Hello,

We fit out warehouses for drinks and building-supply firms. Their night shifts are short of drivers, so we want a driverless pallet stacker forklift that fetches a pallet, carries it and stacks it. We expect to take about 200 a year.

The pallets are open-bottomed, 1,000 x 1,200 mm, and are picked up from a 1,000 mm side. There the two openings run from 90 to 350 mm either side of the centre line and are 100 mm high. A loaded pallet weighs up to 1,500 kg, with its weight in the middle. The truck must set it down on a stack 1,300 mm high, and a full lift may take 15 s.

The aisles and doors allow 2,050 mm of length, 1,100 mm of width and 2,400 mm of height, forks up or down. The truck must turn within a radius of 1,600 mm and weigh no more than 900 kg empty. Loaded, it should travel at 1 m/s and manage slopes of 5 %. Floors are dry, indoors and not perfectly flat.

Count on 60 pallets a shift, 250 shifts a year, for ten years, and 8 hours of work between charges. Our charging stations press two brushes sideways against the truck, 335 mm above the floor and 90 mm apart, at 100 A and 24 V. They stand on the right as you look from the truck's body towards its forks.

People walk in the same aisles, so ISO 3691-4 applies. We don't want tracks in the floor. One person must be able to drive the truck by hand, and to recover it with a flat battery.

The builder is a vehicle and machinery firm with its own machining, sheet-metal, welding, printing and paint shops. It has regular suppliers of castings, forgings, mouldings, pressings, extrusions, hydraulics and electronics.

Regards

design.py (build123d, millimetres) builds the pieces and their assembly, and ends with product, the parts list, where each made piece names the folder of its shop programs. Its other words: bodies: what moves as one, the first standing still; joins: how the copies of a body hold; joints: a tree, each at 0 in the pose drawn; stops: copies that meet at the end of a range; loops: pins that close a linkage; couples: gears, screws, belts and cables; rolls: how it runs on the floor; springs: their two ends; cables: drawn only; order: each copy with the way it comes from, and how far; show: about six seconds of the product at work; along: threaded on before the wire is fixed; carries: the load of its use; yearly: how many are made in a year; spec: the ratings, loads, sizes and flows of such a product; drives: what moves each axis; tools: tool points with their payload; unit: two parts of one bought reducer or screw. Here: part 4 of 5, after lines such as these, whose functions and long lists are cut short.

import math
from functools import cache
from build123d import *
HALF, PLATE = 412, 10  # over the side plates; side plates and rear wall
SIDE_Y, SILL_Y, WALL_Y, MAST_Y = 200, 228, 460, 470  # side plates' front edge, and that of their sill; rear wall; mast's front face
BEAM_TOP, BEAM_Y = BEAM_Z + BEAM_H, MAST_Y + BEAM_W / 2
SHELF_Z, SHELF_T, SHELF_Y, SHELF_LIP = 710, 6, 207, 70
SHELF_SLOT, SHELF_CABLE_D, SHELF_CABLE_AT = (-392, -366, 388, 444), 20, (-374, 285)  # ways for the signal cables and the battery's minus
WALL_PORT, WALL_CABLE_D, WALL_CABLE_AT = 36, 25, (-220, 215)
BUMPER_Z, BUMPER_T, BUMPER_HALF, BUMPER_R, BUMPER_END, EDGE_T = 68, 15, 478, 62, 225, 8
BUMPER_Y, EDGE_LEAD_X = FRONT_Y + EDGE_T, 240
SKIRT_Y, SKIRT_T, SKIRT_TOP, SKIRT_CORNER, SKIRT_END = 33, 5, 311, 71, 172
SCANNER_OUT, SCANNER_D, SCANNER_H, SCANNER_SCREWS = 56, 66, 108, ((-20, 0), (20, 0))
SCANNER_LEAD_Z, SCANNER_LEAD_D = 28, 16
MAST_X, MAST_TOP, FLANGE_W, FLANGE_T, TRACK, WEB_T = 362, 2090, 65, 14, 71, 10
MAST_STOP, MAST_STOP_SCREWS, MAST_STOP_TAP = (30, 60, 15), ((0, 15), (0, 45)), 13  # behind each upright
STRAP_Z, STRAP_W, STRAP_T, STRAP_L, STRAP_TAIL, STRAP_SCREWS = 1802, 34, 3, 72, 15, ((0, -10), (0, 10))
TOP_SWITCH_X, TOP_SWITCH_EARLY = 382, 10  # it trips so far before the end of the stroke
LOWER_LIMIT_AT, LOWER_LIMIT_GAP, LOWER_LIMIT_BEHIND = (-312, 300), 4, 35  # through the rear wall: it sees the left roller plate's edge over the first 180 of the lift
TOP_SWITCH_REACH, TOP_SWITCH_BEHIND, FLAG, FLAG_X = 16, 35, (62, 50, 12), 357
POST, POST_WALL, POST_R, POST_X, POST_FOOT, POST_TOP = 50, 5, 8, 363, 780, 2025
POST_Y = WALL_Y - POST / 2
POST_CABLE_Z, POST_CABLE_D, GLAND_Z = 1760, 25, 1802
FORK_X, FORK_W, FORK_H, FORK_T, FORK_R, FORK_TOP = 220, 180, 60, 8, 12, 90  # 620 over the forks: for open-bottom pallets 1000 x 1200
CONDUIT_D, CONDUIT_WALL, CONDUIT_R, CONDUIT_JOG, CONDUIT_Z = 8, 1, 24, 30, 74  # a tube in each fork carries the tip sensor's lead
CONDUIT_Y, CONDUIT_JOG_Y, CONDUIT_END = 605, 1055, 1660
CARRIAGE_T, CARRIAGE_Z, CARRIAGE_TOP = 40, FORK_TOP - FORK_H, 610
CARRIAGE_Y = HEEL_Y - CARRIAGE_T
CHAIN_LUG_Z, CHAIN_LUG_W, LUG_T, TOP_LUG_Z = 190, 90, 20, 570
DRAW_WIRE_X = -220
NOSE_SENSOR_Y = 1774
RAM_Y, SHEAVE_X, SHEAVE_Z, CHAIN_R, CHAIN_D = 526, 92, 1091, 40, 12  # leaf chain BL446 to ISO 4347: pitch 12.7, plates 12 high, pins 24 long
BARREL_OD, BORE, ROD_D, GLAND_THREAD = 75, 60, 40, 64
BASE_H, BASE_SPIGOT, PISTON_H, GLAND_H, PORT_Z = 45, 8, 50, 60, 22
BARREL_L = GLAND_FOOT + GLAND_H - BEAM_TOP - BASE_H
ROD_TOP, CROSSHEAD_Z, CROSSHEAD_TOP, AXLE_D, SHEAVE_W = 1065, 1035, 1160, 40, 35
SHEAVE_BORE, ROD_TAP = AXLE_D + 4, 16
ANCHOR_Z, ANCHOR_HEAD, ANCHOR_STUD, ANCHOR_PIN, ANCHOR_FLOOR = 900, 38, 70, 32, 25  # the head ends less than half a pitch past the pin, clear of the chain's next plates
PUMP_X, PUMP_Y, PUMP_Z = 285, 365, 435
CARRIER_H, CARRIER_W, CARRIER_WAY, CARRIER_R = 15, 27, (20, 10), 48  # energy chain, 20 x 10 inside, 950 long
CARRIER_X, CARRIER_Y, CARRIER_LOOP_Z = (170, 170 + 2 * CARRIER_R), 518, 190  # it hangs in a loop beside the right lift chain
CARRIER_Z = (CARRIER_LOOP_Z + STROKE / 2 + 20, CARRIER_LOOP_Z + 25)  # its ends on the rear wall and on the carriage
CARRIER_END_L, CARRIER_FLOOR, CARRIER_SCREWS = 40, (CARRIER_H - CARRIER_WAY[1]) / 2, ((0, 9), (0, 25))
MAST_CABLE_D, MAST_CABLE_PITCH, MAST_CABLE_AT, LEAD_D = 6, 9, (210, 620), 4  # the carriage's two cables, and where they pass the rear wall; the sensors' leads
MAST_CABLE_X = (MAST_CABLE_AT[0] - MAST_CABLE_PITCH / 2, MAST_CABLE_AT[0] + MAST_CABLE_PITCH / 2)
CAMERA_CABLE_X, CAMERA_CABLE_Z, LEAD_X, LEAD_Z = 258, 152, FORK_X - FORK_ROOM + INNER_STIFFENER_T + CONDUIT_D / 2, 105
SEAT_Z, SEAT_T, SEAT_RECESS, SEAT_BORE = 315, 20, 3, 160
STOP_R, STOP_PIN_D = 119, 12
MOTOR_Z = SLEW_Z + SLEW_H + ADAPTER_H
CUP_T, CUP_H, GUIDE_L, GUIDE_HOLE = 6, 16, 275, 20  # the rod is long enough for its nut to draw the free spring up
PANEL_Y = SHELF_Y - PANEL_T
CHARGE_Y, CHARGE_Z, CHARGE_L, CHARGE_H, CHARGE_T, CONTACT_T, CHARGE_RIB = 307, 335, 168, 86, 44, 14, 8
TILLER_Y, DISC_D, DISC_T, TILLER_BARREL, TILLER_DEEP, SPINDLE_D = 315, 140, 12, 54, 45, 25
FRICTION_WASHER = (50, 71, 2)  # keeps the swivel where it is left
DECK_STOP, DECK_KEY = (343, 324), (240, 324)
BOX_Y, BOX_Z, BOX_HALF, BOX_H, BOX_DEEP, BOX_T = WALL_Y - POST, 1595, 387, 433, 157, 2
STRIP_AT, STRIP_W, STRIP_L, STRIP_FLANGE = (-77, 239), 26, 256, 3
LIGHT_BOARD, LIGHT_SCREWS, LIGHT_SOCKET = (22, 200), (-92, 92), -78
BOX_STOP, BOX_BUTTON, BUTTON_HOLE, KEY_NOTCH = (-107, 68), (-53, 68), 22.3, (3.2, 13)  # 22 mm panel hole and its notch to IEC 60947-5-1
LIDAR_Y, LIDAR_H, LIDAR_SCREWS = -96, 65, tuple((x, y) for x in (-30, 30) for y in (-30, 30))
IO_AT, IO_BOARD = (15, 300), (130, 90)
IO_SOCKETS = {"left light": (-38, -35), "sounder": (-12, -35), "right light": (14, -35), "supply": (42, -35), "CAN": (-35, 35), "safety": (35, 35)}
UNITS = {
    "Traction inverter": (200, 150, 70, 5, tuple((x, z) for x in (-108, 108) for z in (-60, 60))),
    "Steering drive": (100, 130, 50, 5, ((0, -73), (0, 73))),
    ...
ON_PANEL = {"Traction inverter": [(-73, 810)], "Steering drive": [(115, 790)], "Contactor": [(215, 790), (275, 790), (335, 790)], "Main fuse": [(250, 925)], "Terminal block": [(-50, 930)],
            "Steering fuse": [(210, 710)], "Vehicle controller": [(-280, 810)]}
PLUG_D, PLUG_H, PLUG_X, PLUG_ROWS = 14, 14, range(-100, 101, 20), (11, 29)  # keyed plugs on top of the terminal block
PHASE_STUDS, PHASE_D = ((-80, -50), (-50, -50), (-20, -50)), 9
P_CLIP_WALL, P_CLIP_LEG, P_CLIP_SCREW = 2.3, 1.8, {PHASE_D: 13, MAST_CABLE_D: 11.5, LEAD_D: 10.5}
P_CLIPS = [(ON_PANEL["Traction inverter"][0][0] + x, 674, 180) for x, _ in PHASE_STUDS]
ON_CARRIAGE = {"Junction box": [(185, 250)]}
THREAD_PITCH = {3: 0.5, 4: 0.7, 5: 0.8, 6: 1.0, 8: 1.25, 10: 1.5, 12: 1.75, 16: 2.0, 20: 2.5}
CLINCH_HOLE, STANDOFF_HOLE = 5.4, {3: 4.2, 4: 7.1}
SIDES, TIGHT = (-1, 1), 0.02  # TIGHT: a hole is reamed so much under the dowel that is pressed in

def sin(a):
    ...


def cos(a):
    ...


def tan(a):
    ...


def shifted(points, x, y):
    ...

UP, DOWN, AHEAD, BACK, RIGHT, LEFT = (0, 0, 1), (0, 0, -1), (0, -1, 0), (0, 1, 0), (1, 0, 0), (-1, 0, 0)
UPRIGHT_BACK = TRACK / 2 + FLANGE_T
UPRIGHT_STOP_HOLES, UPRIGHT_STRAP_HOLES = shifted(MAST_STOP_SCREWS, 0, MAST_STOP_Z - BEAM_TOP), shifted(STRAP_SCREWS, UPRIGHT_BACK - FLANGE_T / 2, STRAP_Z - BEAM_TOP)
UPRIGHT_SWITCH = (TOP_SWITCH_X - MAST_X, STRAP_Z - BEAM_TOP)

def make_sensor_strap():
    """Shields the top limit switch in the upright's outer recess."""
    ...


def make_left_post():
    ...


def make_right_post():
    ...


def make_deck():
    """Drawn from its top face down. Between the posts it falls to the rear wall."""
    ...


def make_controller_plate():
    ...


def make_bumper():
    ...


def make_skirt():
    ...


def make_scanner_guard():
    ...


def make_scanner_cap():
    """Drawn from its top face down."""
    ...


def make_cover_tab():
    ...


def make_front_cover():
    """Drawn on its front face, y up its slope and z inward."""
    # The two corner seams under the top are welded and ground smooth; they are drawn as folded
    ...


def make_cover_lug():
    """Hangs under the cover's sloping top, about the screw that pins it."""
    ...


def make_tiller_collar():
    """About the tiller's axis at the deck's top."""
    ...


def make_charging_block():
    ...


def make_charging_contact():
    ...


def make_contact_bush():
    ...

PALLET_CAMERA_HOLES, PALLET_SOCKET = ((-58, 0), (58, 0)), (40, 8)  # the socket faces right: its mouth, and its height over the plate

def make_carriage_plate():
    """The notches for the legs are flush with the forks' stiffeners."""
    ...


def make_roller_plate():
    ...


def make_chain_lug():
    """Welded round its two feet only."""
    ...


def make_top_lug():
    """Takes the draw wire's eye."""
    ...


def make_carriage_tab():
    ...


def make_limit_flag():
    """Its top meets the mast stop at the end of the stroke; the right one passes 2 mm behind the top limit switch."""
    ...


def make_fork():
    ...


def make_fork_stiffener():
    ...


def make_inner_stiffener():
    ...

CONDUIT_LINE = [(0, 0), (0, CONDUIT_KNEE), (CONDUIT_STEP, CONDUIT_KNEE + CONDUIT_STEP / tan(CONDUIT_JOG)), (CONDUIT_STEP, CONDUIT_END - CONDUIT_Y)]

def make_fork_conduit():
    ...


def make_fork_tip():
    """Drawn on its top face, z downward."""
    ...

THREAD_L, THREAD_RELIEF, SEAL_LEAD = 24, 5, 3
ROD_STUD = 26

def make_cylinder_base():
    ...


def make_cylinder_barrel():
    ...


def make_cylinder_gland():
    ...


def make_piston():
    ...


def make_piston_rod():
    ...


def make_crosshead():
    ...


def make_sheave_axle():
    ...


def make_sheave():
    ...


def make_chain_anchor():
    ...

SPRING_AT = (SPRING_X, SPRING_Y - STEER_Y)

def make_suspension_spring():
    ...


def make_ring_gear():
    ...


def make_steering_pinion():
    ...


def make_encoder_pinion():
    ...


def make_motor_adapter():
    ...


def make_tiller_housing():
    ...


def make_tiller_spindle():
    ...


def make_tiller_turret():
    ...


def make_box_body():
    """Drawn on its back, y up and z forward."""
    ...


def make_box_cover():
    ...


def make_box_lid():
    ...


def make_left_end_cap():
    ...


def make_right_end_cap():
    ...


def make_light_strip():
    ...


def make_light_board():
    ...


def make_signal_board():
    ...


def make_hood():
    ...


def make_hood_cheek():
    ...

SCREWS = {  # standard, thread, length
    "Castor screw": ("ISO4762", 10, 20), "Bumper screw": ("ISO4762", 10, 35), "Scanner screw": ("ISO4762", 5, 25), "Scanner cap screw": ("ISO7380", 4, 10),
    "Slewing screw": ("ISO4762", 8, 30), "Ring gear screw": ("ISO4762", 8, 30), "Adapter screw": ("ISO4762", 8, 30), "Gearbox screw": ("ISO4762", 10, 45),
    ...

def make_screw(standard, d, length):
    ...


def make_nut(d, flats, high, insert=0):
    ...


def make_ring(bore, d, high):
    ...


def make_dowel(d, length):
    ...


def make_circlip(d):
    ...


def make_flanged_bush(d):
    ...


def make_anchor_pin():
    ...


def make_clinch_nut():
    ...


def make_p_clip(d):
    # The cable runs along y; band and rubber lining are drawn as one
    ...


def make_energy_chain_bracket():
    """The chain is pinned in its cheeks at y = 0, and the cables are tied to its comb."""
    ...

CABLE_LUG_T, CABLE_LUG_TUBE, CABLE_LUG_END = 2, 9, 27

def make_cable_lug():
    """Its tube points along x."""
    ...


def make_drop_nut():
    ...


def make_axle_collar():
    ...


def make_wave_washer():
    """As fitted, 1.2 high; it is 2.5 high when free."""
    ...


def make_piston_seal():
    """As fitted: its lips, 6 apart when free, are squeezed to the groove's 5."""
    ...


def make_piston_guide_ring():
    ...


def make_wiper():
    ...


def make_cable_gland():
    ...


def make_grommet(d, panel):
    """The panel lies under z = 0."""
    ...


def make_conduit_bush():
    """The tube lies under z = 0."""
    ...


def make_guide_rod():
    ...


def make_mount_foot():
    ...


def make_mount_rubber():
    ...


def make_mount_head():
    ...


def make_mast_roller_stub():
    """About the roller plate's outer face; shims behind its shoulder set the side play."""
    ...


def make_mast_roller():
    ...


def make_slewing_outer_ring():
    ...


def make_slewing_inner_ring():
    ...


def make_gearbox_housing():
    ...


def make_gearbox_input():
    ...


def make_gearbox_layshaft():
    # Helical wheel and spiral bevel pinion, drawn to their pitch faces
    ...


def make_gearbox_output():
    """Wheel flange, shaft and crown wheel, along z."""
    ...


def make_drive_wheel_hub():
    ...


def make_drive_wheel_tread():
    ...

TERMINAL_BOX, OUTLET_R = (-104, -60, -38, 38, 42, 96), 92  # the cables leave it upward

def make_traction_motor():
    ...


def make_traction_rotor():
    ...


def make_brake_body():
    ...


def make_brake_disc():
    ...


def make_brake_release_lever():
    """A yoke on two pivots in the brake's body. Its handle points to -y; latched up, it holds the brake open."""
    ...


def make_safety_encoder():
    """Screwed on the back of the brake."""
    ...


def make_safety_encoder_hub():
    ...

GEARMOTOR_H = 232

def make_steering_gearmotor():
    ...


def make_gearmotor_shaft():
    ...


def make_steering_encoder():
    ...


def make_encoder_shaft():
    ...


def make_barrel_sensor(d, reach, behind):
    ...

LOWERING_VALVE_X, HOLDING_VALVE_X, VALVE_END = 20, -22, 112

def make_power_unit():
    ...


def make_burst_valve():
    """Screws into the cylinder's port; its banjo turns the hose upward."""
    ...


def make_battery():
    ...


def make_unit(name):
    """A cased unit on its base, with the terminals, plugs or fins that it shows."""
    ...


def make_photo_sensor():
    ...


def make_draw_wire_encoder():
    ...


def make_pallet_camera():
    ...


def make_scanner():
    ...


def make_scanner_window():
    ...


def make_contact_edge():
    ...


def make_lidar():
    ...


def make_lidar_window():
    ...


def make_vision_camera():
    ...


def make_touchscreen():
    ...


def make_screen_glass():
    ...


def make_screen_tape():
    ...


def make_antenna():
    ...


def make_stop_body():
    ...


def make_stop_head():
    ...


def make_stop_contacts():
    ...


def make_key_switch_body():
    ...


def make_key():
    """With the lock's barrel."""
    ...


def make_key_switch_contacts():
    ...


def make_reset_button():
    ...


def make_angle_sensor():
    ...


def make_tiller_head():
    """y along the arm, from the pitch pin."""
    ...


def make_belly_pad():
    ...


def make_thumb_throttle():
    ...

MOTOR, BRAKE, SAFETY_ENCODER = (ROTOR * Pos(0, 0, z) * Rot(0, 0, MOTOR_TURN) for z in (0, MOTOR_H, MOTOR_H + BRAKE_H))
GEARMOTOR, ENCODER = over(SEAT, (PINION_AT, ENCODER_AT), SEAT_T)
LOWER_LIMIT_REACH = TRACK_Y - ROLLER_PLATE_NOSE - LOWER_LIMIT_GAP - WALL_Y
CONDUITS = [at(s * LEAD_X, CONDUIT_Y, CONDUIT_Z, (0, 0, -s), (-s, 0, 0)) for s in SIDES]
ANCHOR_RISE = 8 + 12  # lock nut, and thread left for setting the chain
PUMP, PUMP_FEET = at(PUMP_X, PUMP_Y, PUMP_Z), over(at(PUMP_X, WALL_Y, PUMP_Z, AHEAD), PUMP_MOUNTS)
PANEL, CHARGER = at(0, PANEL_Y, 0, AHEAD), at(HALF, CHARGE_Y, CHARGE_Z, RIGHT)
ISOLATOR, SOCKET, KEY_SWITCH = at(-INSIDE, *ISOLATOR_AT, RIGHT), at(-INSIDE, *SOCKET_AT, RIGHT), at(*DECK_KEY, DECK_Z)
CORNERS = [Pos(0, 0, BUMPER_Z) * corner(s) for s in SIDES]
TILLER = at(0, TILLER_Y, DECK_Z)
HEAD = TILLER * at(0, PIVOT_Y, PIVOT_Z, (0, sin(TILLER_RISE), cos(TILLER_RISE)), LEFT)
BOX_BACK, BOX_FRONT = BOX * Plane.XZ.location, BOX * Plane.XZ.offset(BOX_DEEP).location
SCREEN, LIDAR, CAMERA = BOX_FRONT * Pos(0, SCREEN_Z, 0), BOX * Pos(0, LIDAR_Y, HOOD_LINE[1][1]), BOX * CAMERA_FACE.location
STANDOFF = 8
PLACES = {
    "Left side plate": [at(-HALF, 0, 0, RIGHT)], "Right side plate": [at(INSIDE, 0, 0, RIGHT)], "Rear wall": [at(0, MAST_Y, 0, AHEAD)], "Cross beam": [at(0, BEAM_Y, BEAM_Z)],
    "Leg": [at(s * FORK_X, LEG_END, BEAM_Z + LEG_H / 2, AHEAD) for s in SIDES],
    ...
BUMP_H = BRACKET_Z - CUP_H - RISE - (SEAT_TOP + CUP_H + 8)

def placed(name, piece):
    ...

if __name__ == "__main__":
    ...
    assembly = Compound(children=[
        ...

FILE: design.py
        *placed("Suspension spring", make_suspension_spring()),  # Suspension spring
        *placed("Guide rod", make_guide_rod()),  # Guide rod
        *placed("Rod lock nut", make_nut(16, 24, 8)),  # Rod lock nut
        *placed("Bump stop", make_ring(16, 44, BUMP_H)),  # Bump stop
        *placed("Drop nut", make_drop_nut()),  # Drop nut
        *placed("Slewing outer ring", make_slewing_outer_ring()),  # Slewing outer ring
        *placed("Slewing inner ring", make_slewing_inner_ring()),  # Slewing inner ring
        *placed("Slewing screw", make_screw(*SCREWS["Slewing screw"])),  # Slewing screw
        *placed("Ring gear", make_ring_gear()),  # Ring gear
        *placed("Ring gear screw", make_screw(*SCREWS["Ring gear screw"])),  # Ring gear screw
        *placed("Steering stop pin", make_dowel(STOP_PIN_D, 40)),  # Steering stop pin
        *placed("Steering switch", make_barrel_sensor(12, 23, 28)),  # Steering switch
        *placed("Steering gearmotor", make_steering_gearmotor()),  # Steering gearmotor
        *placed("Gearmotor shaft", make_gearmotor_shaft()),  # Gearmotor shaft
        *placed("Gearmotor screw", make_screw(*SCREWS["Gearmotor screw"])),  # Gearmotor screw
        *placed("Steering pinion", make_steering_pinion()),  # Steering pinion
        *placed("Pinion set screw", make_screw(*SCREWS["Pinion set screw"])),  # Pinion set screw
        *placed("Steering encoder", make_steering_encoder()),  # Steering encoder
        *placed("Encoder shaft", make_encoder_shaft()),  # Encoder shaft
        *placed("Encoder screw", make_screw(*SCREWS["Encoder screw"])),  # Encoder screw
        *placed("Encoder pinion", make_encoder_pinion()),  # Encoder pinion
        *placed("Encoder set screw", make_screw(*SCREWS["Encoder set screw"])),  # Encoder set screw
        *placed("Gearbox housing", make_gearbox_housing()),  # Gearbox housing
        *placed("Gearbox input", make_gearbox_input()),  # Gearbox input
        *placed("Gearbox layshaft", make_gearbox_layshaft()),  # Gearbox layshaft
        *placed("Gearbox output", make_gearbox_output()),  # Gearbox output
        *placed("Gearbox main bearing", make_ring(35.05, 72, 18)),  # Gearbox main bearing
        *placed("Gearbox tail bearing", make_ring(25.05, 52, 16)),  # Gearbox tail bearing
        *placed("Gearbox screw", make_screw(*SCREWS["Gearbox screw"])),  # Gearbox screw
        *placed("Drive wheel hub", make_drive_wheel_hub()),  # Drive wheel hub
        *placed("Drive wheel tread", make_drive_wheel_tread()),  # Drive wheel tread
        *placed("Wheel screw", make_screw(*SCREWS["Wheel screw"])),  # Wheel screw
        *placed("Motor adapter", make_motor_adapter()),  # Motor adapter
        *placed("Adapter screw", make_screw(*SCREWS["Adapter screw"])),  # Adapter screw
        *placed("Traction motor", make_traction_motor()),  # Traction motor
        *placed("Traction rotor", make_traction_rotor()),  # Traction rotor
        *placed("Motor screw", make_screw(*SCREWS["Motor screw"])),  # Motor screw
        *placed("Brake body", make_brake_body()),  # Brake body
        *placed("Brake disc", make_brake_disc()),  # Brake disc
        *placed("Brake release lever", make_brake_release_lever()),  # Brake release lever
        *placed("Brake screw", make_screw(*SCREWS["Brake screw"])),  # Brake screw
        *placed("Safety encoder", make_safety_encoder()),  # Safety encoder
        *placed("Safety encoder hub", make_safety_encoder_hub()),  # Safety encoder hub
        *placed("Safety encoder screw", make_screw(*SCREWS["Safety encoder screw"])),  # Safety encoder screw
        *placed("Carriage plate", make_carriage_plate()),  # Carriage plate
        *placed("Roller plate", make_roller_plate()),  # Roller plate
        *placed("Chain lug", make_chain_lug()),  # Chain lug
        *placed("Top lug", make_top_lug()),  # Top lug
        *placed("Carriage tab", make_carriage_tab()),  # Carriage tab
        *placed("Limit flag", make_limit_flag()),  # Limit flag
        *placed("Fork", make_fork()),  # Fork
        *placed("Fork tip", make_fork_tip()),  # Fork tip
        *placed("Fork stiffener", make_fork_stiffener()),  # Fork stiffener
        *placed("Inner stiffener", make_inner_stiffener()),  # Inner stiffener
        *placed("Fork conduit", make_fork_conduit()),  # Fork conduit
        *placed("Conduit bush", make_conduit_bush()),  # Conduit bush
        *placed("Mast roller stub", make_mast_roller_stub()),  # Mast roller stub
        *placed("Mast roller", make_mast_roller()),  # Mast roller
        *placed("Mast roller washer", make_ring(13, 37, 3)),  # Mast roller washer
        *placed("Mast roller screw", make_screw(*SCREWS["Mast roller screw"])),  # Mast roller screw
        *placed("Fork tip sensor", make_photo_sensor()),  # Fork tip sensor
        *placed("Tip sensor screw", make_screw(*SCREWS["Tip sensor screw"])),  # Tip sensor screw
        *placed("Heel sensor", make_barrel_sensor(18, CARRIAGE_T - 1, 20)),  # Heel sensor
        *placed("Junction box", make_unit("Junction box")),  # Junction box
        *placed("Junction screw", make_screw(*SCREWS["Junction screw"])),  # Junction screw
        *placed("Pallet camera", make_pallet_camera()),  # Pallet camera
        *placed("Pallet camera screw", make_screw(*SCREWS["Pallet camera screw"])),  # Pallet camera screw
        *placed("Cylinder base", make_cylinder_base()),  # Cylinder base
        *placed("Cylinder barrel", make_cylinder_barrel()),  # Cylinder barrel
        *placed("Cylinder gland", make_cylinder_gland()),  # Cylinder gland
        *placed("Gland bush", make_ring(ROD_D, 44, 40)),  # Gland bush
        *placed("Rod wiper", make_wiper()),  # Rod wiper
        *placed("Cylinder screw", make_screw(*SCREWS["Cylinder screw"])),  # Cylinder screw
        *placed("Piston", make_piston()),  # Piston
        *placed("Piston seal", make_piston_seal()),  # Piston seal
        *placed("Piston guide ring", make_piston_guide_ring()),  # Piston guide ring
        *placed("Piston rod", make_piston_rod()),  # Piston rod
        *placed("Crosshead", make_crosshead()),  # Crosshead
        *placed("Crosshead screw", make_screw(*SCREWS["Crosshead screw"])),  # Crosshead screw
        *placed("Sheave axle", make_sheave_axle()),  # Sheave axle
        *placed("Sheave", make_sheave()),  # Sheave
        *placed("Sheave bush", make_ring(AXLE_D, SHEAVE_BORE, 30)),  # Sheave bush
        *placed("Sheave circlip", make_circlip(AXLE_D)),  # Sheave circlip
        *placed("Axle collar", make_axle_collar()),  # Axle collar
        *placed("Collar set screw", make_screw(*SCREWS["Collar set screw"])),  # Collar set screw
        *placed("Mast clip", make_p_clip(MAST_CABLE_D)),  # Mast clip
        *placed("Lead clip", make_p_clip(LEAD_D)),  # Lead clip
        *placed("Mast clip screw", make_screw(*SCREWS["Mast clip screw"])),  # Mast clip screw
        *placed("Energy chain bracket", make_energy_chain_bracket()),  # Energy chain bracket
        *placed("Energy chain screw", make_screw(*SCREWS["Energy chain screw"])),  # Energy chain screw
        *placed("Chain anchor", make_chain_anchor()),  # Chain anchor
        *placed("Anchor lock nut", make_nut(16, 24, 8)),  # Anchor lock nut
        *placed("Anchor nut", make_nut(16, 24, 14.8, 4.8)),  # Anchor nut
        *placed("Anchor pin", make_anchor_pin()),  # Anchor pin
        *placed("Anchor circlip", make_circlip(5)),  # Anchor circlip
        *placed("Burst valve", make_burst_valve()),  # Burst valve
        *placed("Power unit", make_power_unit()),  # Power unit
        *placed("Pump mount foot", make_mount_foot()),  # Pump mount foot
        *placed("Pump mount rubber", make_mount_rubber()),  # Pump mount rubber
        *placed("Pump mount head", make_mount_head()),  # Pump mount head
        *placed("Pump screw", make_screw(*SCREWS["Pump screw"])),  # Pump screw
        *placed("Draw-wire encoder", make_draw_wire_encoder()),  # Draw-wire encoder
        *placed("Draw-wire screw", make_screw(*SCREWS["Draw-wire screw"])),  # Draw-wire screw
        *placed("Lower limit sensor", make_barrel_sensor(18, LOWER_LIMIT_REACH, LOWER_LIMIT_BEHIND)),  # Lower limit sensor
        *placed("Top limit switch", make_barrel_sensor(12, TOP_SWITCH_REACH, TOP_SWITCH_BEHIND)),  # Top limit switch
        *placed("Sensor strap", make_sensor_strap()),  # Sensor strap
        *placed("Strap screw", make_screw(*SCREWS["Strap screw"])),  # Strap screw
        *placed("Shelf grommet", make_grommet(SHELF_CABLE_D, SHELF_T)),  # Shelf grommet
        *placed("Battery", make_battery()),  # Battery
        *placed("Battery screw", make_screw(*SCREWS["Battery screw"])),  # Battery screw
        *placed("Controller plate", make_controller_plate()),  # Controller plate
        *placed("Panel screw", make_screw(*SCREWS["Panel screw"])),  # Panel screw
        *placed("Panel unit screw", make_screw(*SCREWS["Panel unit screw"])),  # Panel unit screw
        *placed("Traction inverter", make_unit("Traction inverter")),  # Traction inverter
        *placed("Steering drive", make_unit("Steering drive")),  # Steering drive
        *placed("Contactor", make_unit("Contactor")),  # Contactor
        *placed("Main fuse", make_unit("Main fuse")),  # Main fuse
        *placed("Terminal block", make_unit("Terminal block")),  # Terminal block
        *placed("Steering fuse", make_unit("Steering fuse")),  # Steering fuse
        *placed("Vehicle controller", make_unit("Vehicle controller")),  # Vehicle controller
        *placed("Battery isolator", make_unit("Battery isolator")),  # Battery isolator
        *placed("Isolator screw", make_screw(*SCREWS["Isolator screw"])),  # Isolator screw
        *placed("Charging socket", make_unit("Charging socket")),  # Charging socket
        *placed("Socket screw", make_screw(*SCREWS["Socket screw"])),  # Socket screw
        *placed("P-clip", make_p_clip(PHASE_D)),  # P-clip
        *placed("Clip screw", make_screw(*SCREWS["Clip screw"])),  # Clip screw
        *placed("Charging block", make_charging_block()),  # Charging block
        *placed("Charging screw", make_screw(*SCREWS["Charging screw"])),  # Charging screw
        *placed("Contact screw", make_screw(*SCREWS["Contact screw"])),  # Contact screw
        *placed("Charging contact", make_charging_contact()),  # Charging contact
        *placed("Contact bush", make_contact_bush()),  # Contact bush
        *placed("Contact washer", make_ring(8.4, 24, 2)),  # Contact washer
        *placed("Contact nut", make_nut(8, 13, 6.8)),  # Contact nut
        *placed("Charging lug", make_cable_lug()),  # Charging lug
        *placed("Lead nut", make_nut(8, 13, 6.8)),  # Lead nut
        *placed("Bumper", make_bumper()),  # Bumper
        *placed("Contact edge", make_contact_edge()),  # Contact edge
        *placed("Skirt", make_skirt()),  # Skirt
        *placed("Scanner guard", make_scanner_guard()),  # Scanner guard
        *placed("Bumper screw", make_screw(*SCREWS["Bumper screw"])),  # Bumper screw
        *placed("Safety scanner", make_scanner()),  # Safety scanner
        *placed("Scanner window", make_scanner_window()),  # Scanner window
        *placed("Scanner screw", make_screw(*SCREWS["Scanner screw"])),  # Scanner screw
        *placed("Scanner cap", make_scanner_cap()),  # Scanner cap
        *placed("Scanner cap screw", make_screw(*SCREWS["Scanner cap screw"])),  # Scanner cap screw
        *placed("Cover tab", make_cover_tab()),  # Cover tab
        *placed("Front cover", make_front_cover()),  # Front cover
        *placed("Front cover screw", make_screw(*SCREWS["Front cover screw"])),  # Front cover screw
        *placed("Tiller collar", make_tiller_collar()),  # Tiller collar
        *placed("Cover lug", make_cover_lug()),  # Cover lug
        *placed("Cover pin screw", make_screw(*SCREWS["Cover pin screw"])),  # Cover pin screw
        *placed("Deck", make_deck()),  # Deck
        *placed("Deck screw", make_screw(*SCREWS["Deck screw"])),  # Deck screw
        *placed("Tiller housing", make_tiller_housing()),  # Tiller housing
        *placed("Disc screw", make_screw(*SCREWS["Disc screw"])),  # Disc screw
        *placed("Tiller bush", make_flanged_bush(SPINDLE_D)),  # Tiller bush
        *placed("Friction washer", make_ring(*FRICTION_WASHER)),  # Friction washer
        *placed("Tiller spindle", make_tiller_spindle()),  # Tiller spindle
        *placed("Tiller turret", make_tiller_turret()),  # Tiller turret
        *placed("Turret screw", make_screw(*SCREWS["Turret screw"])),  # Turret screw
        *placed("Swivel stop pin", make_dowel(6, 20)),  # Swivel stop pin
        *placed("Wave washer", make_wave_washer()),  # Wave washer
        *placed("Tiller shim", make_ring(25.05, 35, 1)),  # Tiller shim
        *placed("Tiller circlip", make_circlip(25)),  # Tiller circlip
        *placed("Angle sensor", make_angle_sensor()),  # Angle sensor
        *placed("Angle magnet", make_ring(SPINDLE_D, 32, 7)),  # Angle magnet
        *placed("Angle sensor screw", make_screw(*SCREWS["Angle sensor screw"])),  # Angle sensor screw
        *placed("Tiller head", make_tiller_head()),  # Tiller head
        *placed("Belly pad", make_belly_pad()),  # Belly pad
        *placed("Thumb throttle", make_thumb_throttle()),  # Thumb throttle
        *placed("Pitch pin", make_dowel(12, 90)),  # Pitch pin
        *placed("Pitch stop pin", make_dowel(8, 80)),  # Pitch stop pin
        *placed("Stop button body", make_stop_body()),  # Stop button body
        *placed("Stop button head", make_stop_head()),  # Stop button head
        *placed("Stop button contacts", make_stop_contacts()),  # Stop button contacts
        *placed("Stop button nut", make_ring(22, 29, 6)),  # Stop button nut
        *placed("Key switch body", make_key_switch_body()),  # Key switch body
        *placed("Key", make_key()),  # Key
        *placed("Key switch nut", make_ring(22, 28.6, 5)),  # Key switch nut
        *placed("Key switch contacts", make_key_switch_contacts()),  # Key switch contacts
        *placed("Left post", make_left_post()),  # Left post
        *placed("Right post", make_right_post()),  # Right post
        *placed("Cable gland", make_cable_gland()),  # Cable gland
        *placed("Post screw", make_screw(*SCREWS["Post screw"])),  # Post screw
        *placed("Box body", make_box_body()),  # Box body
        *placed("Box screw", make_screw(*SCREWS["Box screw"])),  # Box screw
        *placed("Post grommet", make_grommet(POST_CABLE_D, BOX_T + POST_WALL)),  # Post grommet
        *placed("Wall grommet", make_grommet(WALL_CABLE_D, PLATE)),  # Wall grommet
        *placed("Skirt grommet", make_grommet(SCANNER_LEAD_D, SKIRT_T)),  # Skirt grommet
        *placed("Left end cap", make_left_end_cap()),  # Left end cap
        *placed("Right end cap", make_right_end_cap()),  # Right end cap
        *placed("End cap screw", make_screw(*SCREWS["End cap screw"])),  # End cap screw
        *placed("Light strip", make_light_strip()),  # Light strip
        *placed("Light board", make_light_board()),  # Light board
        *placed("Light standoff", make_ring(3, STANDOFF_HOLE[3], STANDOFF)),  # Light standoff
        *placed("Light board screw", make_screw(*SCREWS["Light board screw"])),  # Light board screw
        *placed("Antenna", make_antenna()),  # Antenna
        *placed("Reset button", make_reset_button()),  # Reset button
        *placed("Reset button nut", make_nut(22, 25, 3)),  # Reset button nut
        *placed("Navigation computer", make_unit("Navigation computer")),  # Navigation computer
        *placed("Safety controller", make_unit("Safety controller")),  # Safety controller
        *placed("Network switch", make_unit("Network switch")),  # Network switch
        *placed("DC converter", make_unit("DC converter")),  # DC converter
        *placed("Sounder", make_unit("Sounder")),  # Sounder
        *placed("Unit standoff", make_ring(4, STANDOFF_HOLE[4], STANDOFF)),  # Unit standoff
        *placed("Box unit screw", make_screw(*SCREWS["Box unit screw"])),  # Box unit screw
        *placed("Signal board", make_signal_board()),  # Signal board
        *placed("Board standoff", make_ring(3, STANDOFF_HOLE[3], STANDOFF)),  # Board standoff
        *placed("Signal board screw", make_screw(*SCREWS["Signal board screw"])),  # Signal board screw
        *placed("Box cover", make_box_cover()),  # Box cover
        *placed("Box cover screw", make_screw(*SCREWS["Box cover screw"])),  # Box cover screw
        *placed("Clinch nut", make_clinch_nut()),  # Clinch nut
        *placed("Touchscreen", make_touchscreen()),  # Touchscreen
        *placed("Screen tape", make_screen_tape()),  # Screen tape
        *placed("Screen glass", make_screen_glass()),  # Screen glass
        *placed("Screen screw", make_screw(*SCREWS["Screen screw"])),  # Screen screw
        *placed("Box lid", make_box_lid()),  # Box lid
        *placed("Lid screw", make_screw(*SCREWS["Lid screw"])),  # Lid screw
        *placed("Hood", make_hood()),  # Hood
        *placed("Hood cheek", make_hood_cheek()),  # Hood cheek
        *placed("Hood screw", make_screw(*SCREWS["Hood screw"])),  # Hood screw
        *placed("Navigation lidar", make_lidar()),  # Navigation lidar
        *placed("Lidar window", make_lidar_window()),  # Lidar window
        *placed("Lidar screw", make_screw(*SCREWS["Lidar screw"])),  # Lidar screw
        *placed("Vision camera", make_vision_camera()),  # Vision camera
        *placed("Camera screw", make_screw(*SCREWS["Camera screw"])),  # Camera screw
    ])


def run(body, d, *corners):
    """Points and directions along straight lengths, with bends of over three diameters' radius."""
    points = [Vector(p) for p in corners]
    ways = [(b - a).normalized() for a, b in zip(points, points[1:])]
    through = [(points[0], ways[0])]
    for p, before, after in zip(points[1:], ways, ways[1:]):
        back = 3.2 * d * tan(before.get_angle(after) / 2)
        through += [(p - before * back, before), (p + after * back, after)]
    return [[body, [round(v, 1) for v in p], [round(v, 3) for v in way]] for p, way in (*through, (points[-1], ways[-1]))]


def cable(d, *parts, finish="black rubber"):
    """Each part is a body and its corners; between two parts the cable hangs free."""
    return {"d": d, "finish": finish, "through": [point for body, *corners in parts for point in run(body, d, *corners)]}


def fixed(d, *corners, **more):
    return cable(d, ("chassis", *corners), **more)


def spot(place, x=0, y=0, z=0):
    return tuple((place * Pos(x, y, z)).position)


def stud(name, k, x, z=0, side=(0, 0)):
    """The side of a stud on a unit of the controller plate."""
    u, v = ON_PANEL[name][k]
    return spot(PANEL, u + x + 6 * side[0], v + z + 6 * side[1], UNITS[name][2] + 6.5)


BLOCK_X, BLOCK_Z = ON_PANEL["Terminal block"][0]
REAR_ROW, FRONT_ROW = (PANEL_Y - deep for deep in PLUG_ROWS)


def layer(k):
    """The height of a cable in the harness over the controller plate."""
    return 984 + 9 * k


def plug(y, k, z):
    """At the height z over a plug of the row at y, and down into it."""
    return (BLOCK_X + PLUG_X[k], y, z), (BLOCK_X + PLUG_X[k], y, BLOCK_Z + UNITS["Terminal block"][1] / 2 + PLUG_H)


def to_plug(x, y, row, k, level):
    """From the top of a run that rises at x, y: forward to the row, along it and into the plug. No cable crosses the battery's way up."""
    return (x, y, layer(level)), *[(x, row, layer(level))] * (y != row), *plug(row, k, layer(level))


def isolator_stud(x, side):
    return spot(ISOLATOR, x + 6 * side[0], 18 + 6 * side[1], UNITS["Battery isolator"][2] + 6.5)


def socket_terminal(x, z, out=13):
    return spot(SOCKET, x, z, UNITS["Charging socket"][2] + out)


def charging_lug(k):
    return spot(PLACES["Charging lug"][k], CABLE_LUG_END, 0, CABLE_LUG_TUBE / 2)


def off_board(socket, rise):
    x, y = shifted([IO_SOCKETS[socket]], *IO_AT)[0]
    return spot(BOX_BACK, x, y, STANDOFF + 1.6), spot(BOX_BACK, x, y, STANDOFF + rise)


def up_post(x, y, z=POST_CABLE_Z - 3):
    """Up inside the post and through its front into the control box."""
    return (x, POST_Y + 1, 730), (x, POST_Y + 1, z), (x, y, z)


def trunk(k, level, x, y):
    """From its plug back to the post, and down beside the battery to the post's foot."""
    return *reversed(to_plug(x, y, REAR_ROW, k, level)), (x, y, 730)


def over_axle(x, r):
    """Half round a wheel on the sheave axle, from the front to the back."""
    return [["ram", [x, RAM_Y - r * cos(a), SHEAVE_Z + r * sin(a)], [0, sin(a), cos(a)]] for a in range(0, 181, 45)]


def chain(s):
    # Leaf chain BL446, 44.5 kN at least to break against 8.1 kN of load, drawn as a cord
    x, end = s * SHEAVE_X, LUG_T + ANCHOR_RISE + ANCHOR_HEAD
    return {"d": CHAIN_D, "finish": "blackened steel",
            "through": [["chassis", [x, RAM_Y - CHAIN_R, ANCHOR_Z + end], list(UP)], *over_axle(x, CHAIN_R), ["carriage", [x, RAM_Y + CHAIN_R, CHAIN_LUG_Z + end], list(DOWN)]]}


def round_loop(y):
    """Round the energy chain's hanging loop, which rises half as far as the carriage, as the ram does."""
    return [["ram", [CARRIER_X[0] + CARRIER_R * (1 - cos(a)), y, CARRIER_LOOP_Z - CARRIER_R * sin(a)], [sin(a), 0, -cos(a)]] for a in range(0, 181, 45)]


def energy_chain():
    # It carries its own weight and takes up the lift chains' stretch and setting in its loop; drawn as a cord
    wall, carriage = ([x, CARRIER_Y, z] for x, z in zip(CARRIER_X, CARRIER_Z))
    return {"d": CARRIER_H, "finish": "black plastic", "through": [["chassis", wall, list(DOWN)], *round_loop(CARRIER_Y), ["carriage", carriage, list(UP)]]}


def mast_cable(k, before, rise, after):
    """Through the rear wall, up its back in two clips, slack through the energy chain, and out of its moving end to the height rise."""
    d, x, y, z = MAST_CABLE_D, MAST_CABLE_X[k], CARRIER_Y + (k - 0.5) * MAST_CABLE_PITCH, MAST_CABLE_AT[1] + 8 * k - 4
    held, crest = MAST_Y + d / 2 + P_CLIP_WALL, CARRIER_Z[0] + CARRIER_END_L + 25
    wall = run("chassis", d, *before, (*before[-1][:2], z), (-300, 434, z), (x, 434, z), (x, MAST_Y + 24, z), (x, MAST_Y + 24, z + 40), (x, held, z + 80), (x, held, crest), (CARRIER_X[0], y, crest), (CARRIER_X[0], y, CARRIER_Z[0]))
    carriage = run("carriage", d, (CARRIER_X[1], y, CARRIER_Z[1]), (CARRIER_X[1], y, rise), *after)
    return {"d": d, "finish": "black rubber", "through": [*wall, *round_loop(y), *carriage]}


def motor_loop(d, across, bow, end, *corners, **more):
    """From the motor's terminal box to the chassis at end. It bows out to the left between them, and so is long enough to lie round the motor at either lock."""
    outlet = Vector(spot(MOTOR, -OUTLET_R, across, TERMINAL_BOX[-1]))
    loop = cable(d, ("drive unit", outlet, outlet + Vector(UP) * 10), ("chassis", end, *corners), **more)
    loop["through"].insert(2, ["chassis", [*bow, MOTOR_Z + 190], list(UP)])
    return loop


def phase(k):
    x, y, z = stud("Traction inverter", 0, *PHASE_STUDS[k], (0, -1))
    clip_y, low = PANEL_Y - PHASE_D / 2 - P_CLIP_WALL, P_CLIPS[k][1] - 22
    return motor_loop(PHASE_D, -3 - 13 * k, (-236 + 16 * k, 135 - 18 * k), (x - 16, clip_y - 16, low - 22), (x, clip_y, low), (x, clip_y, z - 44), (x, y, z - 44), (x, y, z), finish="orange rubber")


def seat_lead(d, k, start, z, *corners):
    """From a steering sensor, at the height z under the motor's terminal box and its cables, to the left and up."""
    x, y = -356 - 8 * k, corners[-1][1]
    return cable(d, ("drive seat", start, (*start[:2], z), *[(*p, z) for p in corners]), ("chassis", (-320, y, z), (x, y, z), (x, FRONT_ROW, z + 80), *to_plug(x, FRONT_ROW, FRONT_ROW, k, k)))


def switch_lead(n, k, *corners):
    return seat_lead(4, k, spot(PLACES["Steering switch"][n], z=28), 385, *corners)


def junction(x, side):
    """A socket in the junction box's top (1) or bottom (-1), and the way to it."""
    return [(JUNCTION_X + x, JUNCTION_Y, JUNCTION_Z + side * (UNITS["Junction box"][1] / 2 + off)) for off in (30, 0)]


def tip_lead(s, *corners):
    """Through the fork's conduit, and up the front of the carriage plate into its clips."""
    x, rear, z = s * FORK_X, NOSE_SENSOR_Y - 28, 72
    tube = [spot(CONDUITS[s > 0], *p) for p in reversed(CONDUIT_LINE[1:])]
    return cable(LEAD_D, ("carriage", (x, rear, z), (x, rear - 15, z), (tube[0][0], CONDUIT_END + 12, CONDUIT_Z), *tube[1:], (s * LEAD_X, LEAD_Y, CONDUIT_Z), *corners))


def tiller_lead(s, row, k, level):
    x = 2.2 * s
    return cable(4, ("tiller head", spot(HEAD, -x, 70, -39.5), spot(HEAD, -x, 70, -43)), ("tiller turret", spot(TILLER, x, -48, 28), spot(TILLER, x, 0, 28), spot(TILLER, x, 0, -50)),
                 ("chassis", spot(TILLER, x, 0, -60), (x, TILLER_Y, layer(level)), *plug(row, k, layer(level))))


def valve(x, *corners):
    return fixed(5, spot(PUMP, x, -VALVE_END), (PUMP_X + x, FRONT_ROW, PUMP_Z), *corners)


def scanner_lead(s, x, y, k, level):
    place = CORNERS[s > 0]
    return fixed(6, spot(place, 0, SCANNER_OUT - SCANNER_D / 2 - 12, SCANNER_LEAD_Z), spot(place, 0, -45, SCANNER_LEAD_Z), (s * 345, 100, 230), (x, y, 310), *to_plug(x, y, y, k, level))


RED, (JUNCTION_X, JUNCTION_Z) = "red rubber", ON_CARRIAGE["Junction box"][0]
JUNCTION_Y, LEAD_Y, CAMERA_CABLE_Y = (CARRIAGE_Y - off for off in (UNITS["Junction box"][2] / 2, LEAD_D / 2 + P_CLIP_WALL, MAST_CABLE_D / 2 + P_CLIP_WALL))

LIGHT_AT = (BOX_Y + STRIP_AT[0], BOX_Z + STRIP_AT[1] + LIGHT_SOCKET)
# Rails. Traction, 25.6 V, on 35 mm2: battery plus, 300 A fuse, line contactor (Contactor-1); battery minus, isolator. It feeds the inverter (250 A; motor 190 A peak on 25 mm2), the steering drive
#   (40 A fuse; 50 A peak on 6 mm2) and, by Contactor-2, the pump motor (170 A). Charging, 100 A on 25 mm2: side contacts, Contactor-3, fuse; the contacts are dead until it closes.
#   The charging socket in the left side plate goes straight to the fuse and the isolator on 25 mm2, past all contactors. The charger's pilots wake the battery's BMS and lock the drives,
#   so a flat truck is charged where it stands. To tow it, the brake's release lever behind the front cover is latched up.
#   Control, 25.6 V, 15 A tap of the fuse: key switch (off, automatic, by hand), then vehicle controller, sensors and, by the supply trunk in the right post, the DC converter (24 V, 8 A), which feeds
#   computer, switch, safety controller and signal board (5 V, 0.5 A on the board). With the key off all contactors are open and nothing draws; the isolator, worked from outside, cuts off all rails.
# The units of the controller plate, the holding valve and the socket's pilots are wired to the terminal block's spring terminals; every other signal cable of the chassis ends there in a keyed plug.
# Vehicle controller: on CAN with both drives, tiller, its angle sensor, battery and, by the data trunk in the left post, the computer. It reads the heel sensor and the top limit, and three of its coil
#   outputs work Contactor-2, Contactor-3 and the lowering valve; the top limit opens Contactor-2 alone. The lowering valve's output has a feed of its own, from the safety controller.
# Traction motor: U, V, W, and its encoder and brake in one cable, from the inverter. Steering motor and its encoder: steering drive.
# Safety controller, by the safety trunk in the right post. Inputs: three stop buttons, scanners, contact edge, fork tip sensors, steering switches, the safety encoder (speed and direction) with the
#   switch of the brake's release lever, the steering encoder, the draw-wire encoder and the lower limit; and, each on two channels by a lead of its own, the key's mode contacts and the tiller's
#   enable switch and belly button. It picks the scanners' fields by speed, turn and mode, and reports to the computer by the switch. The reset button frees it.
#   Its relay outputs switch the control rail to the line contactor's coil, the drives' torque-off inputs, the holding valve's coil (1 A) and the lowering valve's feed (1.5 A).
#   A stop takes the power off all three drives, lets the brake fall in and shuts both valves, either of which holds the load.
#   Height: more than 0.3 m/s is allowed only housing first, while the draw-wire encoder reads under 180 and the lower limit sees the roller plate. If the two disagree, the truck stops.
#   By hand: the fields at the tiller are cut back to leave the operator room, the speed is held to 0.3 m/s, and the outputs are on only while the enable switch is held; with the belly button
#   pressed the truck may only move away from the operator.
# In the energy chain: the fork sensors' cable, from the junction box to the terminal block, and the pallet camera's own Ethernet cable, which also powers it, to the switch; both are chain cables.
# Lidar, obstacle camera and touchscreen: computer. Light strips and sounder: signal board. Antenna: the switch.
# Fixed runs are tied to the walls every 200 mm, and power leads end in crimped lugs; ties, and all lugs but the charging studs', are left out
CABLES = [
    chain(-1), chain(1), energy_chain(),
    fixed(17, (0, 445, 140), (0, 445, 215), (PUMP_X - 81, PUMP_Y + 35, 215), (PUMP_X - 81, PUMP_Y + 35, PUMP_Z - 26)),  # pressure hose DN6, 400 bar, in its guard sleeve
    {"d": 1, "finish": "steel", "through": [["chassis", [DRAW_WIRE_X, BEAM_Y, BEAM_TOP + 96], list(UP)], ["carriage", [DRAW_WIRE_X, BEAM_Y, TOP_LUG_Z + 3], list(UP)]]},
    # power
    fixed(11, (207, 253, 981), (280, 164.5, 981), stud("Main fuse", 0, 30, 0, (0, 1)), finish=RED),
    fixed(11, stud("Main fuse", 0, -30, 0, (0, -1)), (220, 164.5, 885), (203, 134.5, 835), stud("Contactor", 0, -12, 0, (0, 1)), finish=RED),
    fixed(11, stud("Contactor", 0, 12, 0, (0, -1)), (227, 134.5, 745), (120, 134.5, 745), (50, 124.5, 790), stud("Traction inverter", 0, 80, -20, (1, 0)), finish=RED),
    fixed(11, stud("Contactor", 0, 12, 0, (1, 0)), stud("Contactor", 1, -12, 0, (-1, 0)), finish=RED),
    fixed(11, stud("Contactor", 1, 12, 0, (0, -1)), (287, 134.5, 720), (260, 134.5, 665), (260, 134.5, 610), (260, 293, 610), finish=RED),
    fixed(11, (-240, 262, 981), (*SHELF_CABLE_AT, 981), (*SHELF_CABLE_AT, 670), (-345.5, 280, 628), isolator_stud(-20, (0, 1))),
    fixed(11, isolator_stud(20, (0, -1)), (-345.5, 320, 545), (-300, 260, 545), (-300, 124.5, 545), (-300, 124.5, 845), stud("Traction inverter", 0, -40, 35, (-1, 0))),
    fixed(11, isolator_stud(20, (0, 1)), (-345.5, 320, 660), (-240, 445, 660), (360, 445, 660), (360, 299, 610), (316, 299, 610)),
    fixed(9, charging_lug(0), (382.7, 194, CHARGE_Z), (347, 194, 420), (347, 134.5, 600), stud("Contactor", 2, 12, 0, (0, -1)), finish=RED),
    fixed(9, stud("Contactor", 2, -12, 0, (0, 1)), (323, 134.5, 855), (265, 140, 870), stud("Main fuse", 0, -30, 0, (0.7, -0.7)), finish=RED),
    fixed(9, charging_lug(1), (382.7, 296, CHARGE_Z), (382.7, 296, 490), (310, 296, 560), (310, 296, 604)),
    fixed(9, socket_terminal(-20, 18), (-285, 280, 288), (-285, 130, 288), (-285, 130, 760), (-285, 108, 810), (-285, 108, 880), (150, 108, 880), (175, 164.5, 925),
          stud("Main fuse", 0, -30, 0, (-1, 0)), finish=RED),
    fixed(9, socket_terminal(20, 18), (-285, 320, 288), (-285, 400, 288), (-285, 400, 545), (-320, 350, 593), isolator_stud(20, (1, 0))),
    phase(0), phase(1), phase(2),
    fixed(5, stud("Contactor", 1, -12, 0, (0, -1)), (263, 134.5, 745), (255, 172.5, 710), stud("Steering fuse", 0, 14, 0, (1, 0)), finish=RED),
    fixed(5, stud("Steering fuse", 0, -14, 0, (0, 1)), (196, 172.5, 738), (165, 172.5, 738), finish=RED),
    fixed(5, (65, 180, 845), (46, 180, 845), (46, 124.5, 845), stud("Traction inverter", 0, -40, 35, (1, 0))),
    fixed(5, (205, 183, 925), (75, 183, 925), finish=RED),
    fixed(5, stud("Traction inverter", 0, -40, 35, (0, 1)), (-113, 124.5, BLOCK_Z), (-113, 161, BLOCK_Z)),
    # controller plate and drives
    fixed(8, (-110, 178, 885), (-110, 178, 912)), fixed(6, (90, 170, 855), (90, 170, 876), (40, 170, 876), (40, 170, 912)), fixed(8, (-260, 186, 860), (-260, 186, BLOCK_Z), (-175, 186, BLOCK_Z)),
    *[fixed(4, (x, 182, 815), (x, 182, 874 + 7 * k), (48 + 7 * k, 182, 874 + 7 * k), (48 + 7 * k, 182, 912)) for k, (x, _) in enumerate(ON_PANEL["Contactor"])],
    motor_loop(6, 12, (-252, 150), (-190, 184, 645), (-167, 188, 680), (-167, 188, 735)),
    motor_loop(5, 26, (-266, 165), (-215, 180, 655), (-195, FRONT_ROW, 700), *to_plug(-195, FRONT_ROW, FRONT_ROW, 0, 0)),
    cable(4, ("drive unit", spot(BRAKE, -63.6, -7, 50), spot(BRAKE, -78, -7, 50), spot(MOTOR, -78, -7, TERMINAL_BOX[-1]))),
    cable(4, ("drive unit", spot(SAFETY_ENCODER, -24, 7, 10), spot(SAFETY_ENCODER, -78, 7, 10), spot(MOTOR, -78, 7, TERMINAL_BOX[-1]))),
    cable(8, ("drive seat", spot(GEARMOTOR, z=GEARMOTOR_H), spot(GEARMOTOR, z=GEARMOTOR_H + 15)), ("chassis", (150, 172, 710), (150, 172, 725))),
    switch_lead(2, 1, (-70, 110), (-225, 110)), seat_lead(5, 2, spot(ENCODER, z=55), 410, (-225, 150)), switch_lead(1, 3, (-119, 194), (-225, 194)), switch_lead(0, 4, (-70, 350), (-127, 290), (-127, 204), (-225, 204)),
    valve(LOWERING_VALVE_X, (305, FRONT_ROW, 590), (372, FRONT_ROW, 650), *to_plug(372, FRONT_ROW, FRONT_ROW, 10, 1)),
    valve(HOLDING_VALVE_X, (263, FRONT_ROW, 570), (366, 182, 665), (366, 182, 895), (69, 182, 895), (69, 182, 912)),
    # sensors of the chassis, battery and deck
    scanner_lead(-1, -396, REAR_ROW, 4, 4), scanner_lead(1, 388, FRONT_ROW, 8, 3),
    fixed(4, (EDGE_LEAD_X, BUMPER_Y, BUMPER_Z - BUMPER_T / 2), (EDGE_LEAD_X, 100, BUMPER_Z - BUMPER_T / 2), (EDGE_LEAD_X, 100, 200), (380, FRONT_ROW, 320), *to_plug(380, FRONT_ROW, FRONT_ROW, 9, 2)),
    fixed(4, spot(PLACES["Lower limit sensor"][0], z=LOWER_LIMIT_BEHIND), (LOWER_LIMIT_AT[0], 410, LOWER_LIMIT_AT[1]), (-388, 410, LOWER_LIMIT_AT[1]), (-388, 394, 400), *to_plug(-388, 394, REAR_ROW, 0, 0)),
    fixed(4, (DRAW_WIRE_X - 38, 510, 150), (-280, 510, 150), (-280, 486, WALL_CABLE_AT[1]), *[(WALL_CABLE_AT[0], y, WALL_CABLE_AT[1]) for y in (486, 420)], (-388, 420, WALL_CABLE_AT[1]), (-388, 420, 400), (-388, 402, 500),
          *to_plug(-388, 402, REAR_ROW, 1, 1)),
    fixed(4, socket_terminal(0, -18, 0), (-272, 300, 252), (-272, 130, 252), (-272, 130, 700), (-272, 142, 760), (-272, 142, 892), (-160, 168, 892), (-160, 168, 912)),  # charger's pilots
    fixed(5, (-100, 260, 978), (-100, 260, layer(2)), *plug(REAR_ROW, 5, layer(2))),
    fixed(5, (DECK_STOP[0], 305, 1031), (DECK_STOP[0], 270, 1031), *to_plug(DECK_STOP[0], REAR_ROW, REAR_ROW, 8, 3)),
    *[fixed(5, (x, 304, 1033), (x, 270, 1033), *to_plug(x, row, row, 7, 4)) for x, row in ((DECK_KEY[0] - 10, REAR_ROW), (DECK_KEY[0] + 10, FRONT_ROW))],  # key: control rail, and mode
    fixed(4, (0, TILLER_Y - TILLER_BARREL / 2, 1015), (0, 265, 1015), *plug(FRONT_ROW, 6, 1015)),
    tiller_lead(1, REAR_ROW, 6, 1), tiller_lead(-1, FRONT_ROW, 5, 1),  # CAN; enable switch and belly button
    # carriage
    mast_cable(0, [*reversed(to_plug(-379, 400, REAR_ROW, 2, 2))], JUNCTION_Z + 55, junction(15, 1)),
    mast_cable(1, [(-255, 390, 1705), (-305, 390, 1705), *reversed(up_post(-369, 362)), (-374, 434, 690)], 280,
               [(CAMERA_CABLE_X, CAMERA_CABLE_Y, 280), *[(x, CAMERA_CABLE_Y, CAMERA_CABLE_Z) for x in (CAMERA_CABLE_X, 100)], *[(x, CARRIAGE_Y - PALLET_SOCKET[1], CAMERA_CABLE_Z) for x in (75, PALLET_SOCKET[0])]]),
    tip_lead(-1, (-LEAD_X, LEAD_Y, LEAD_Z), (140, LEAD_Y, LEAD_Z), (144, JUNCTION_Y, 138), *junction(-25, -1)), tip_lead(1, (LEAD_X, LEAD_Y, 120), (165, JUNCTION_Y, 140), *junction(0, -1)),
    cable(LEAD_D, ("carriage", spot(PLACES["Heel sensor"][0], z=20), spot(PLACES["Heel sensor"][0], z=35), spot(PLACES["Heel sensor"][0], 0, 30, 35), *junction(25, -1))),
    # trunks: supply, safety and data
    fixed(8, *trunk(10, 1, 386, 366), *up_post(368, 372), (315, 388, 1705), (270, 388, 1705)),
    fixed(9, *trunk(9, 2, 370, 378), *up_post(358, 360, POST_CABLE_Z - 1), (245, 360, 1790), (245, 360, 1855)),
    fixed(8, *trunk(3, 3, -369, 378), *up_post(-358, 376), (-275, 376, 1790), (-275, 376, 1840)),
    # control box
    fixed(4, spot(PLACES["Top limit switch"][0], z=TOP_SWITCH_BEHIND), (TOP_SWITCH_X, 495, STRAP_Z), (424, 495, GLAND_Z), (424, POST_Y - 5, GLAND_Z), (POST_X, POST_Y - 5, GLAND_Z), (POST_X, POST_Y - 5, 1768), (POST_X, 385, 1768), (330, 375, 1880), (270, 375, 1880)),
    fixed(5, (180, 390, 1740), (180, 390, 1855)), fixed(5, (160, 384, 1716), (-145, 384, 1716)), fixed(6, (-180, 390, 1740), (-180, 390, 1840)),
    fixed(5, (160, 392, 1732), (120, 392, 1732), (120, 392, 1790), (-130, 392, 1790), (-130, 392, 1840)),
    fixed(5, *off_board("supply", 34), (57, 378, 1726), (160, 378, 1726)),
    fixed(5, *off_board("CAN", 30), (-105, 372, 1930)), fixed(5, *off_board("safety", 30), (160, 372, 1930)),
    fixed(4, *off_board("sounder", 34), (3, 368, 1770), (15, 395, 1735), (15, 395, 1707)),
    *[fixed(4, *off_board(f"{side} light", 60), (s * 40, *LIGHT_AT), (s * (BOX_HALF - BOX_T + STANDOFF), *LIGHT_AT)) for s, side in zip(SIDES, ("left", "right"))],
    fixed(2, (-255, 390, 1682), (-280, 390, 1682), (-330, BOX_Y + BOX_BUTTON[0], BOX_Z + BOX_BUTTON[1]), spot(PLACES["Antenna"][0], z=4)),
    fixed(6, (-105, 360, 1870), (-80, 360, 1870), (-80, 291, 1870)),
    fixed(6, (-140, 375, 1970), (-140, 375, 2000), (0, BOX_Y + LIDAR_Y, 2000), spot(LIDAR)),
    fixed(4, (-160, 365, 1970), (-160, 365, 2010), (-12, 305, 2010), (-12, 305, 2055), (-12, 228, 2055), spot(CAMERA, -12, 0, -39), spot(CAMERA, -12, 0, -27)),
    *[fixed(5, (195 + 7 * s, 348, 1855), (195 + 7 * s, 348, 1740), (195 + 7 * s, 307, 1675), (s * 360, 307, 1675)) for s in SIDES],  # stop buttons
    fixed(4, (218, 357, 1855), (218, 357, 1663), (377, 357, 1663)),  # reset button
    fixed(6, (170, 360, 1855), (170, 360, 1780), (-160, 360, 1780), (-160, 380, 1760), (-160, 380, 1740)),  # safety controller to switch
]


# ---- Pieces
S355, S235, DC01, C45, AL5052 = "structural steel S355", "mild steel S235", "steel DC01", "steel C45", "aluminium 5052-H32"
BLACK, GREY, WHITE = "#1e1f21 paint", "#3b3d40 paint", "#f4f4f2 paint"
MADE = [
    (S355, BLACK, "Left side plate, Right side plate, Rear wall, Cross beam, Leg, Leg cheek, Mast stop, Mast tie, Anchor plate, Wall tab, Castor deck, Link lug, "
                  "Spring bracket, Battery shelf, Panel tab, Foot bar, Deck rail, Spring cup, Drive seat, Seat cheek, Suspension link"),
    (S355, GREY, "Carriage plate, Roller plate, Chain lug, Top lug, Carriage tab, Limit flag, Fork, Fork stiffener, Inner stiffener"),
    (S235, BLACK, "Bumper, Skirt, Scanner guard, Scanner cap, Cover tab, Deck, Tiller housing"), (S235, GREY, "Fork tip, Fork conduit, Left post, Right post"),
    (S355, BLACK, "Cylinder base, Cylinder barrel"), (S355, "zinc steel", "Rocker"), (S235, "zinc steel", "Sensor strap"),
    (C45, "blackened steel", "Roller axle, Cylinder gland, Crosshead, Sheave, Ring gear, Steering pinion, Tiller spindle"), (C45, "steel", "Piston"), (C45, "chrome", "Piston rod"),
    ("alloy steel 42CrMo4", "blackened steel", "Sheave axle, Chain anchor, Bogie pin, Link pin"),  # as sold, quenched and tempered to 30 HRC
    ("spring steel", "#c9a21e paint", "Suspension spring"),
    ("aluminium 6061-T6", "aluminium", "Motor adapter"), (AL5052, "aluminium", "Controller plate"), (AL5052, BLACK, "Hood, Hood cheek"),
    (DC01, WHITE, "Front cover, Cover lug, Box cover"), (DC01, BLACK, "Box body, Box lid"),
    ("ABS", "#1e1f21 plastic", "Left end cap, Right end cap"), ("acrylic", "#dff7f2 plastic", "Light strip"), ("acetal (POM)", "white plastic", "Encoder pinion"),
    ("aluminium 6061-T6", "#1e1f21 paint", "Tiller turret"), ("PA12", "#f4f4f2 plastic", "Tiller collar"),
    ("phenolic laminate", "#9a7434 plastic", "Charging block, Contact bush"), ("brass C360", "brass", "Charging contact"), ("FR4", "green", "Signal board"), ("FR4", "white", "Light board"),
]


def names(text):
    return text.split(", ")


def thread(d, pitch, a, b, male=False):
    return {"male": male, "d": d, "pitch": pitch, "from": list(a), "to": list(b)}


def tapped_at(d, points, z0, z1):
    return [thread(d, THREAD_PITCH[d], (x, y, z0), (x, y, z1)) for x, y in points]


def unit(bought, *parts):
    """The parts of one bought unit: name, material, finish, grams, and threads if it has any."""
    return {name: {"bought": bought, "material": material, "finish": finish, "grams": grams, **({"threads": more[0]} if more else {})} for name, material, finish, grams, *more in parts}


PIECES = {name: {"folder": name.lower().replace(" ", "_"), "material": material, "finish": finish} for material, finish, listed in MADE for name in names(listed)}
# Gland and piston are screwed home with thread lock
PIECES["Cylinder barrel"]["threads"] = [thread(GLAND_THREAD, 2, (0, 0, BARREL_L), (0, 0, BARREL_L - THREAD_L - 2))]
PIECES["Cylinder gland"]["threads"] = [thread(GLAND_THREAD, 2, (0, 0, GLAND_H - THREAD_L), (0, 0, GLAND_H - THREAD_RELIEF), True)]
PIECES["Piston"]["threads"] = tapped_at(20, [(0, 0)], PISTON_H, PISTON_H - ROD_STUD - 4)
PIECES["Piston rod"]["threads"] = [thread(20, 2.5, (0, 0, -ROD_STUD), (0, 0, -5), True)]
PIECES["Drive seat"]["threads"] = tapped_at(16, [SPRING_AT], SEAT_T, 0)
PIECES["Chain anchor"]["threads"] = [thread(16, 2, (0, 0, -ANCHOR_STUD), (0, 0, -4), True)]
ON_PLASTIC = names("Box unit screw, Screen screw, Energy chain screw, Tip sensor screw, Angle sensor screw, Light board screw, Signal board screw")
SCREW_KIND = {**dict.fromkeys(SCREWS, " with thread lock"), **dict.fromkeys(ON_PLASTIC, " with nylon patch"), "End cap screw": "", "Contact screw": " brass"}
PIECES |= {name: {"bought": f"{standard} {'M' * (standard != 'TAPPING')}{d}x{length}" + SCREW_KIND[name]} for name, (standard, d, length) in SCREWS.items()}
PIECES |= {name: {"bought": bought} for bought, listed in {
    "BEARING 6204": "Roller bearing inner ring, Roller bearing outer ring", "ISO4035 M16": "Rod lock nut, Anchor lock nut", "ISO7040 M16": "Anchor nut", "ISO4032 M8 brass": "Contact nut, Lead nut",
    f"ROD M16x{GUIDE_L}": "Guide rod", "CLINCH M4": "Clinch nut", "STANDOFF M4x8": "Unit standoff",
    "STANDOFF M3x8": "Light standoff, Board standoff", "GLAND M12": "Cable gland"}.items() for name in names(listed)}
PIECES["Cable gland"]["finish"] = "black plastic"
for name in names("Contact screw, Contact nut, Lead nut"):  # they carry the charging current
    PIECES[name] |= {"material": "brass", "finish": "brass"}
CLIP, BUSH, AMBER = ("spring steel", "blackened spring steel"), ("mild steel strip with sintered bronze and PTFE lining", "tin-plated steel"), "#c8872a plastic"
UPRIGHT_THREADS = [thread(8, 1.25, (x, UPRIGHT_BACK, z), (x, UPRIGHT_BACK - MAST_STOP_TAP, z)) for x, z in UPRIGHT_STOP_HOLES]
SWITCH_THREADS = [thread(12, 1, *[(UPRIGHT_SWITCH[0], y, UPRIGHT_SWITCH[1]) for y in (TRACK / 2, UPRIGHT_BACK)]), *[thread(4, 0.7, (FLANGE_W / 2, *p), (FLANGE_W / 2 - 9, *p)) for p in UPRIGHT_STRAP_HOLES]]
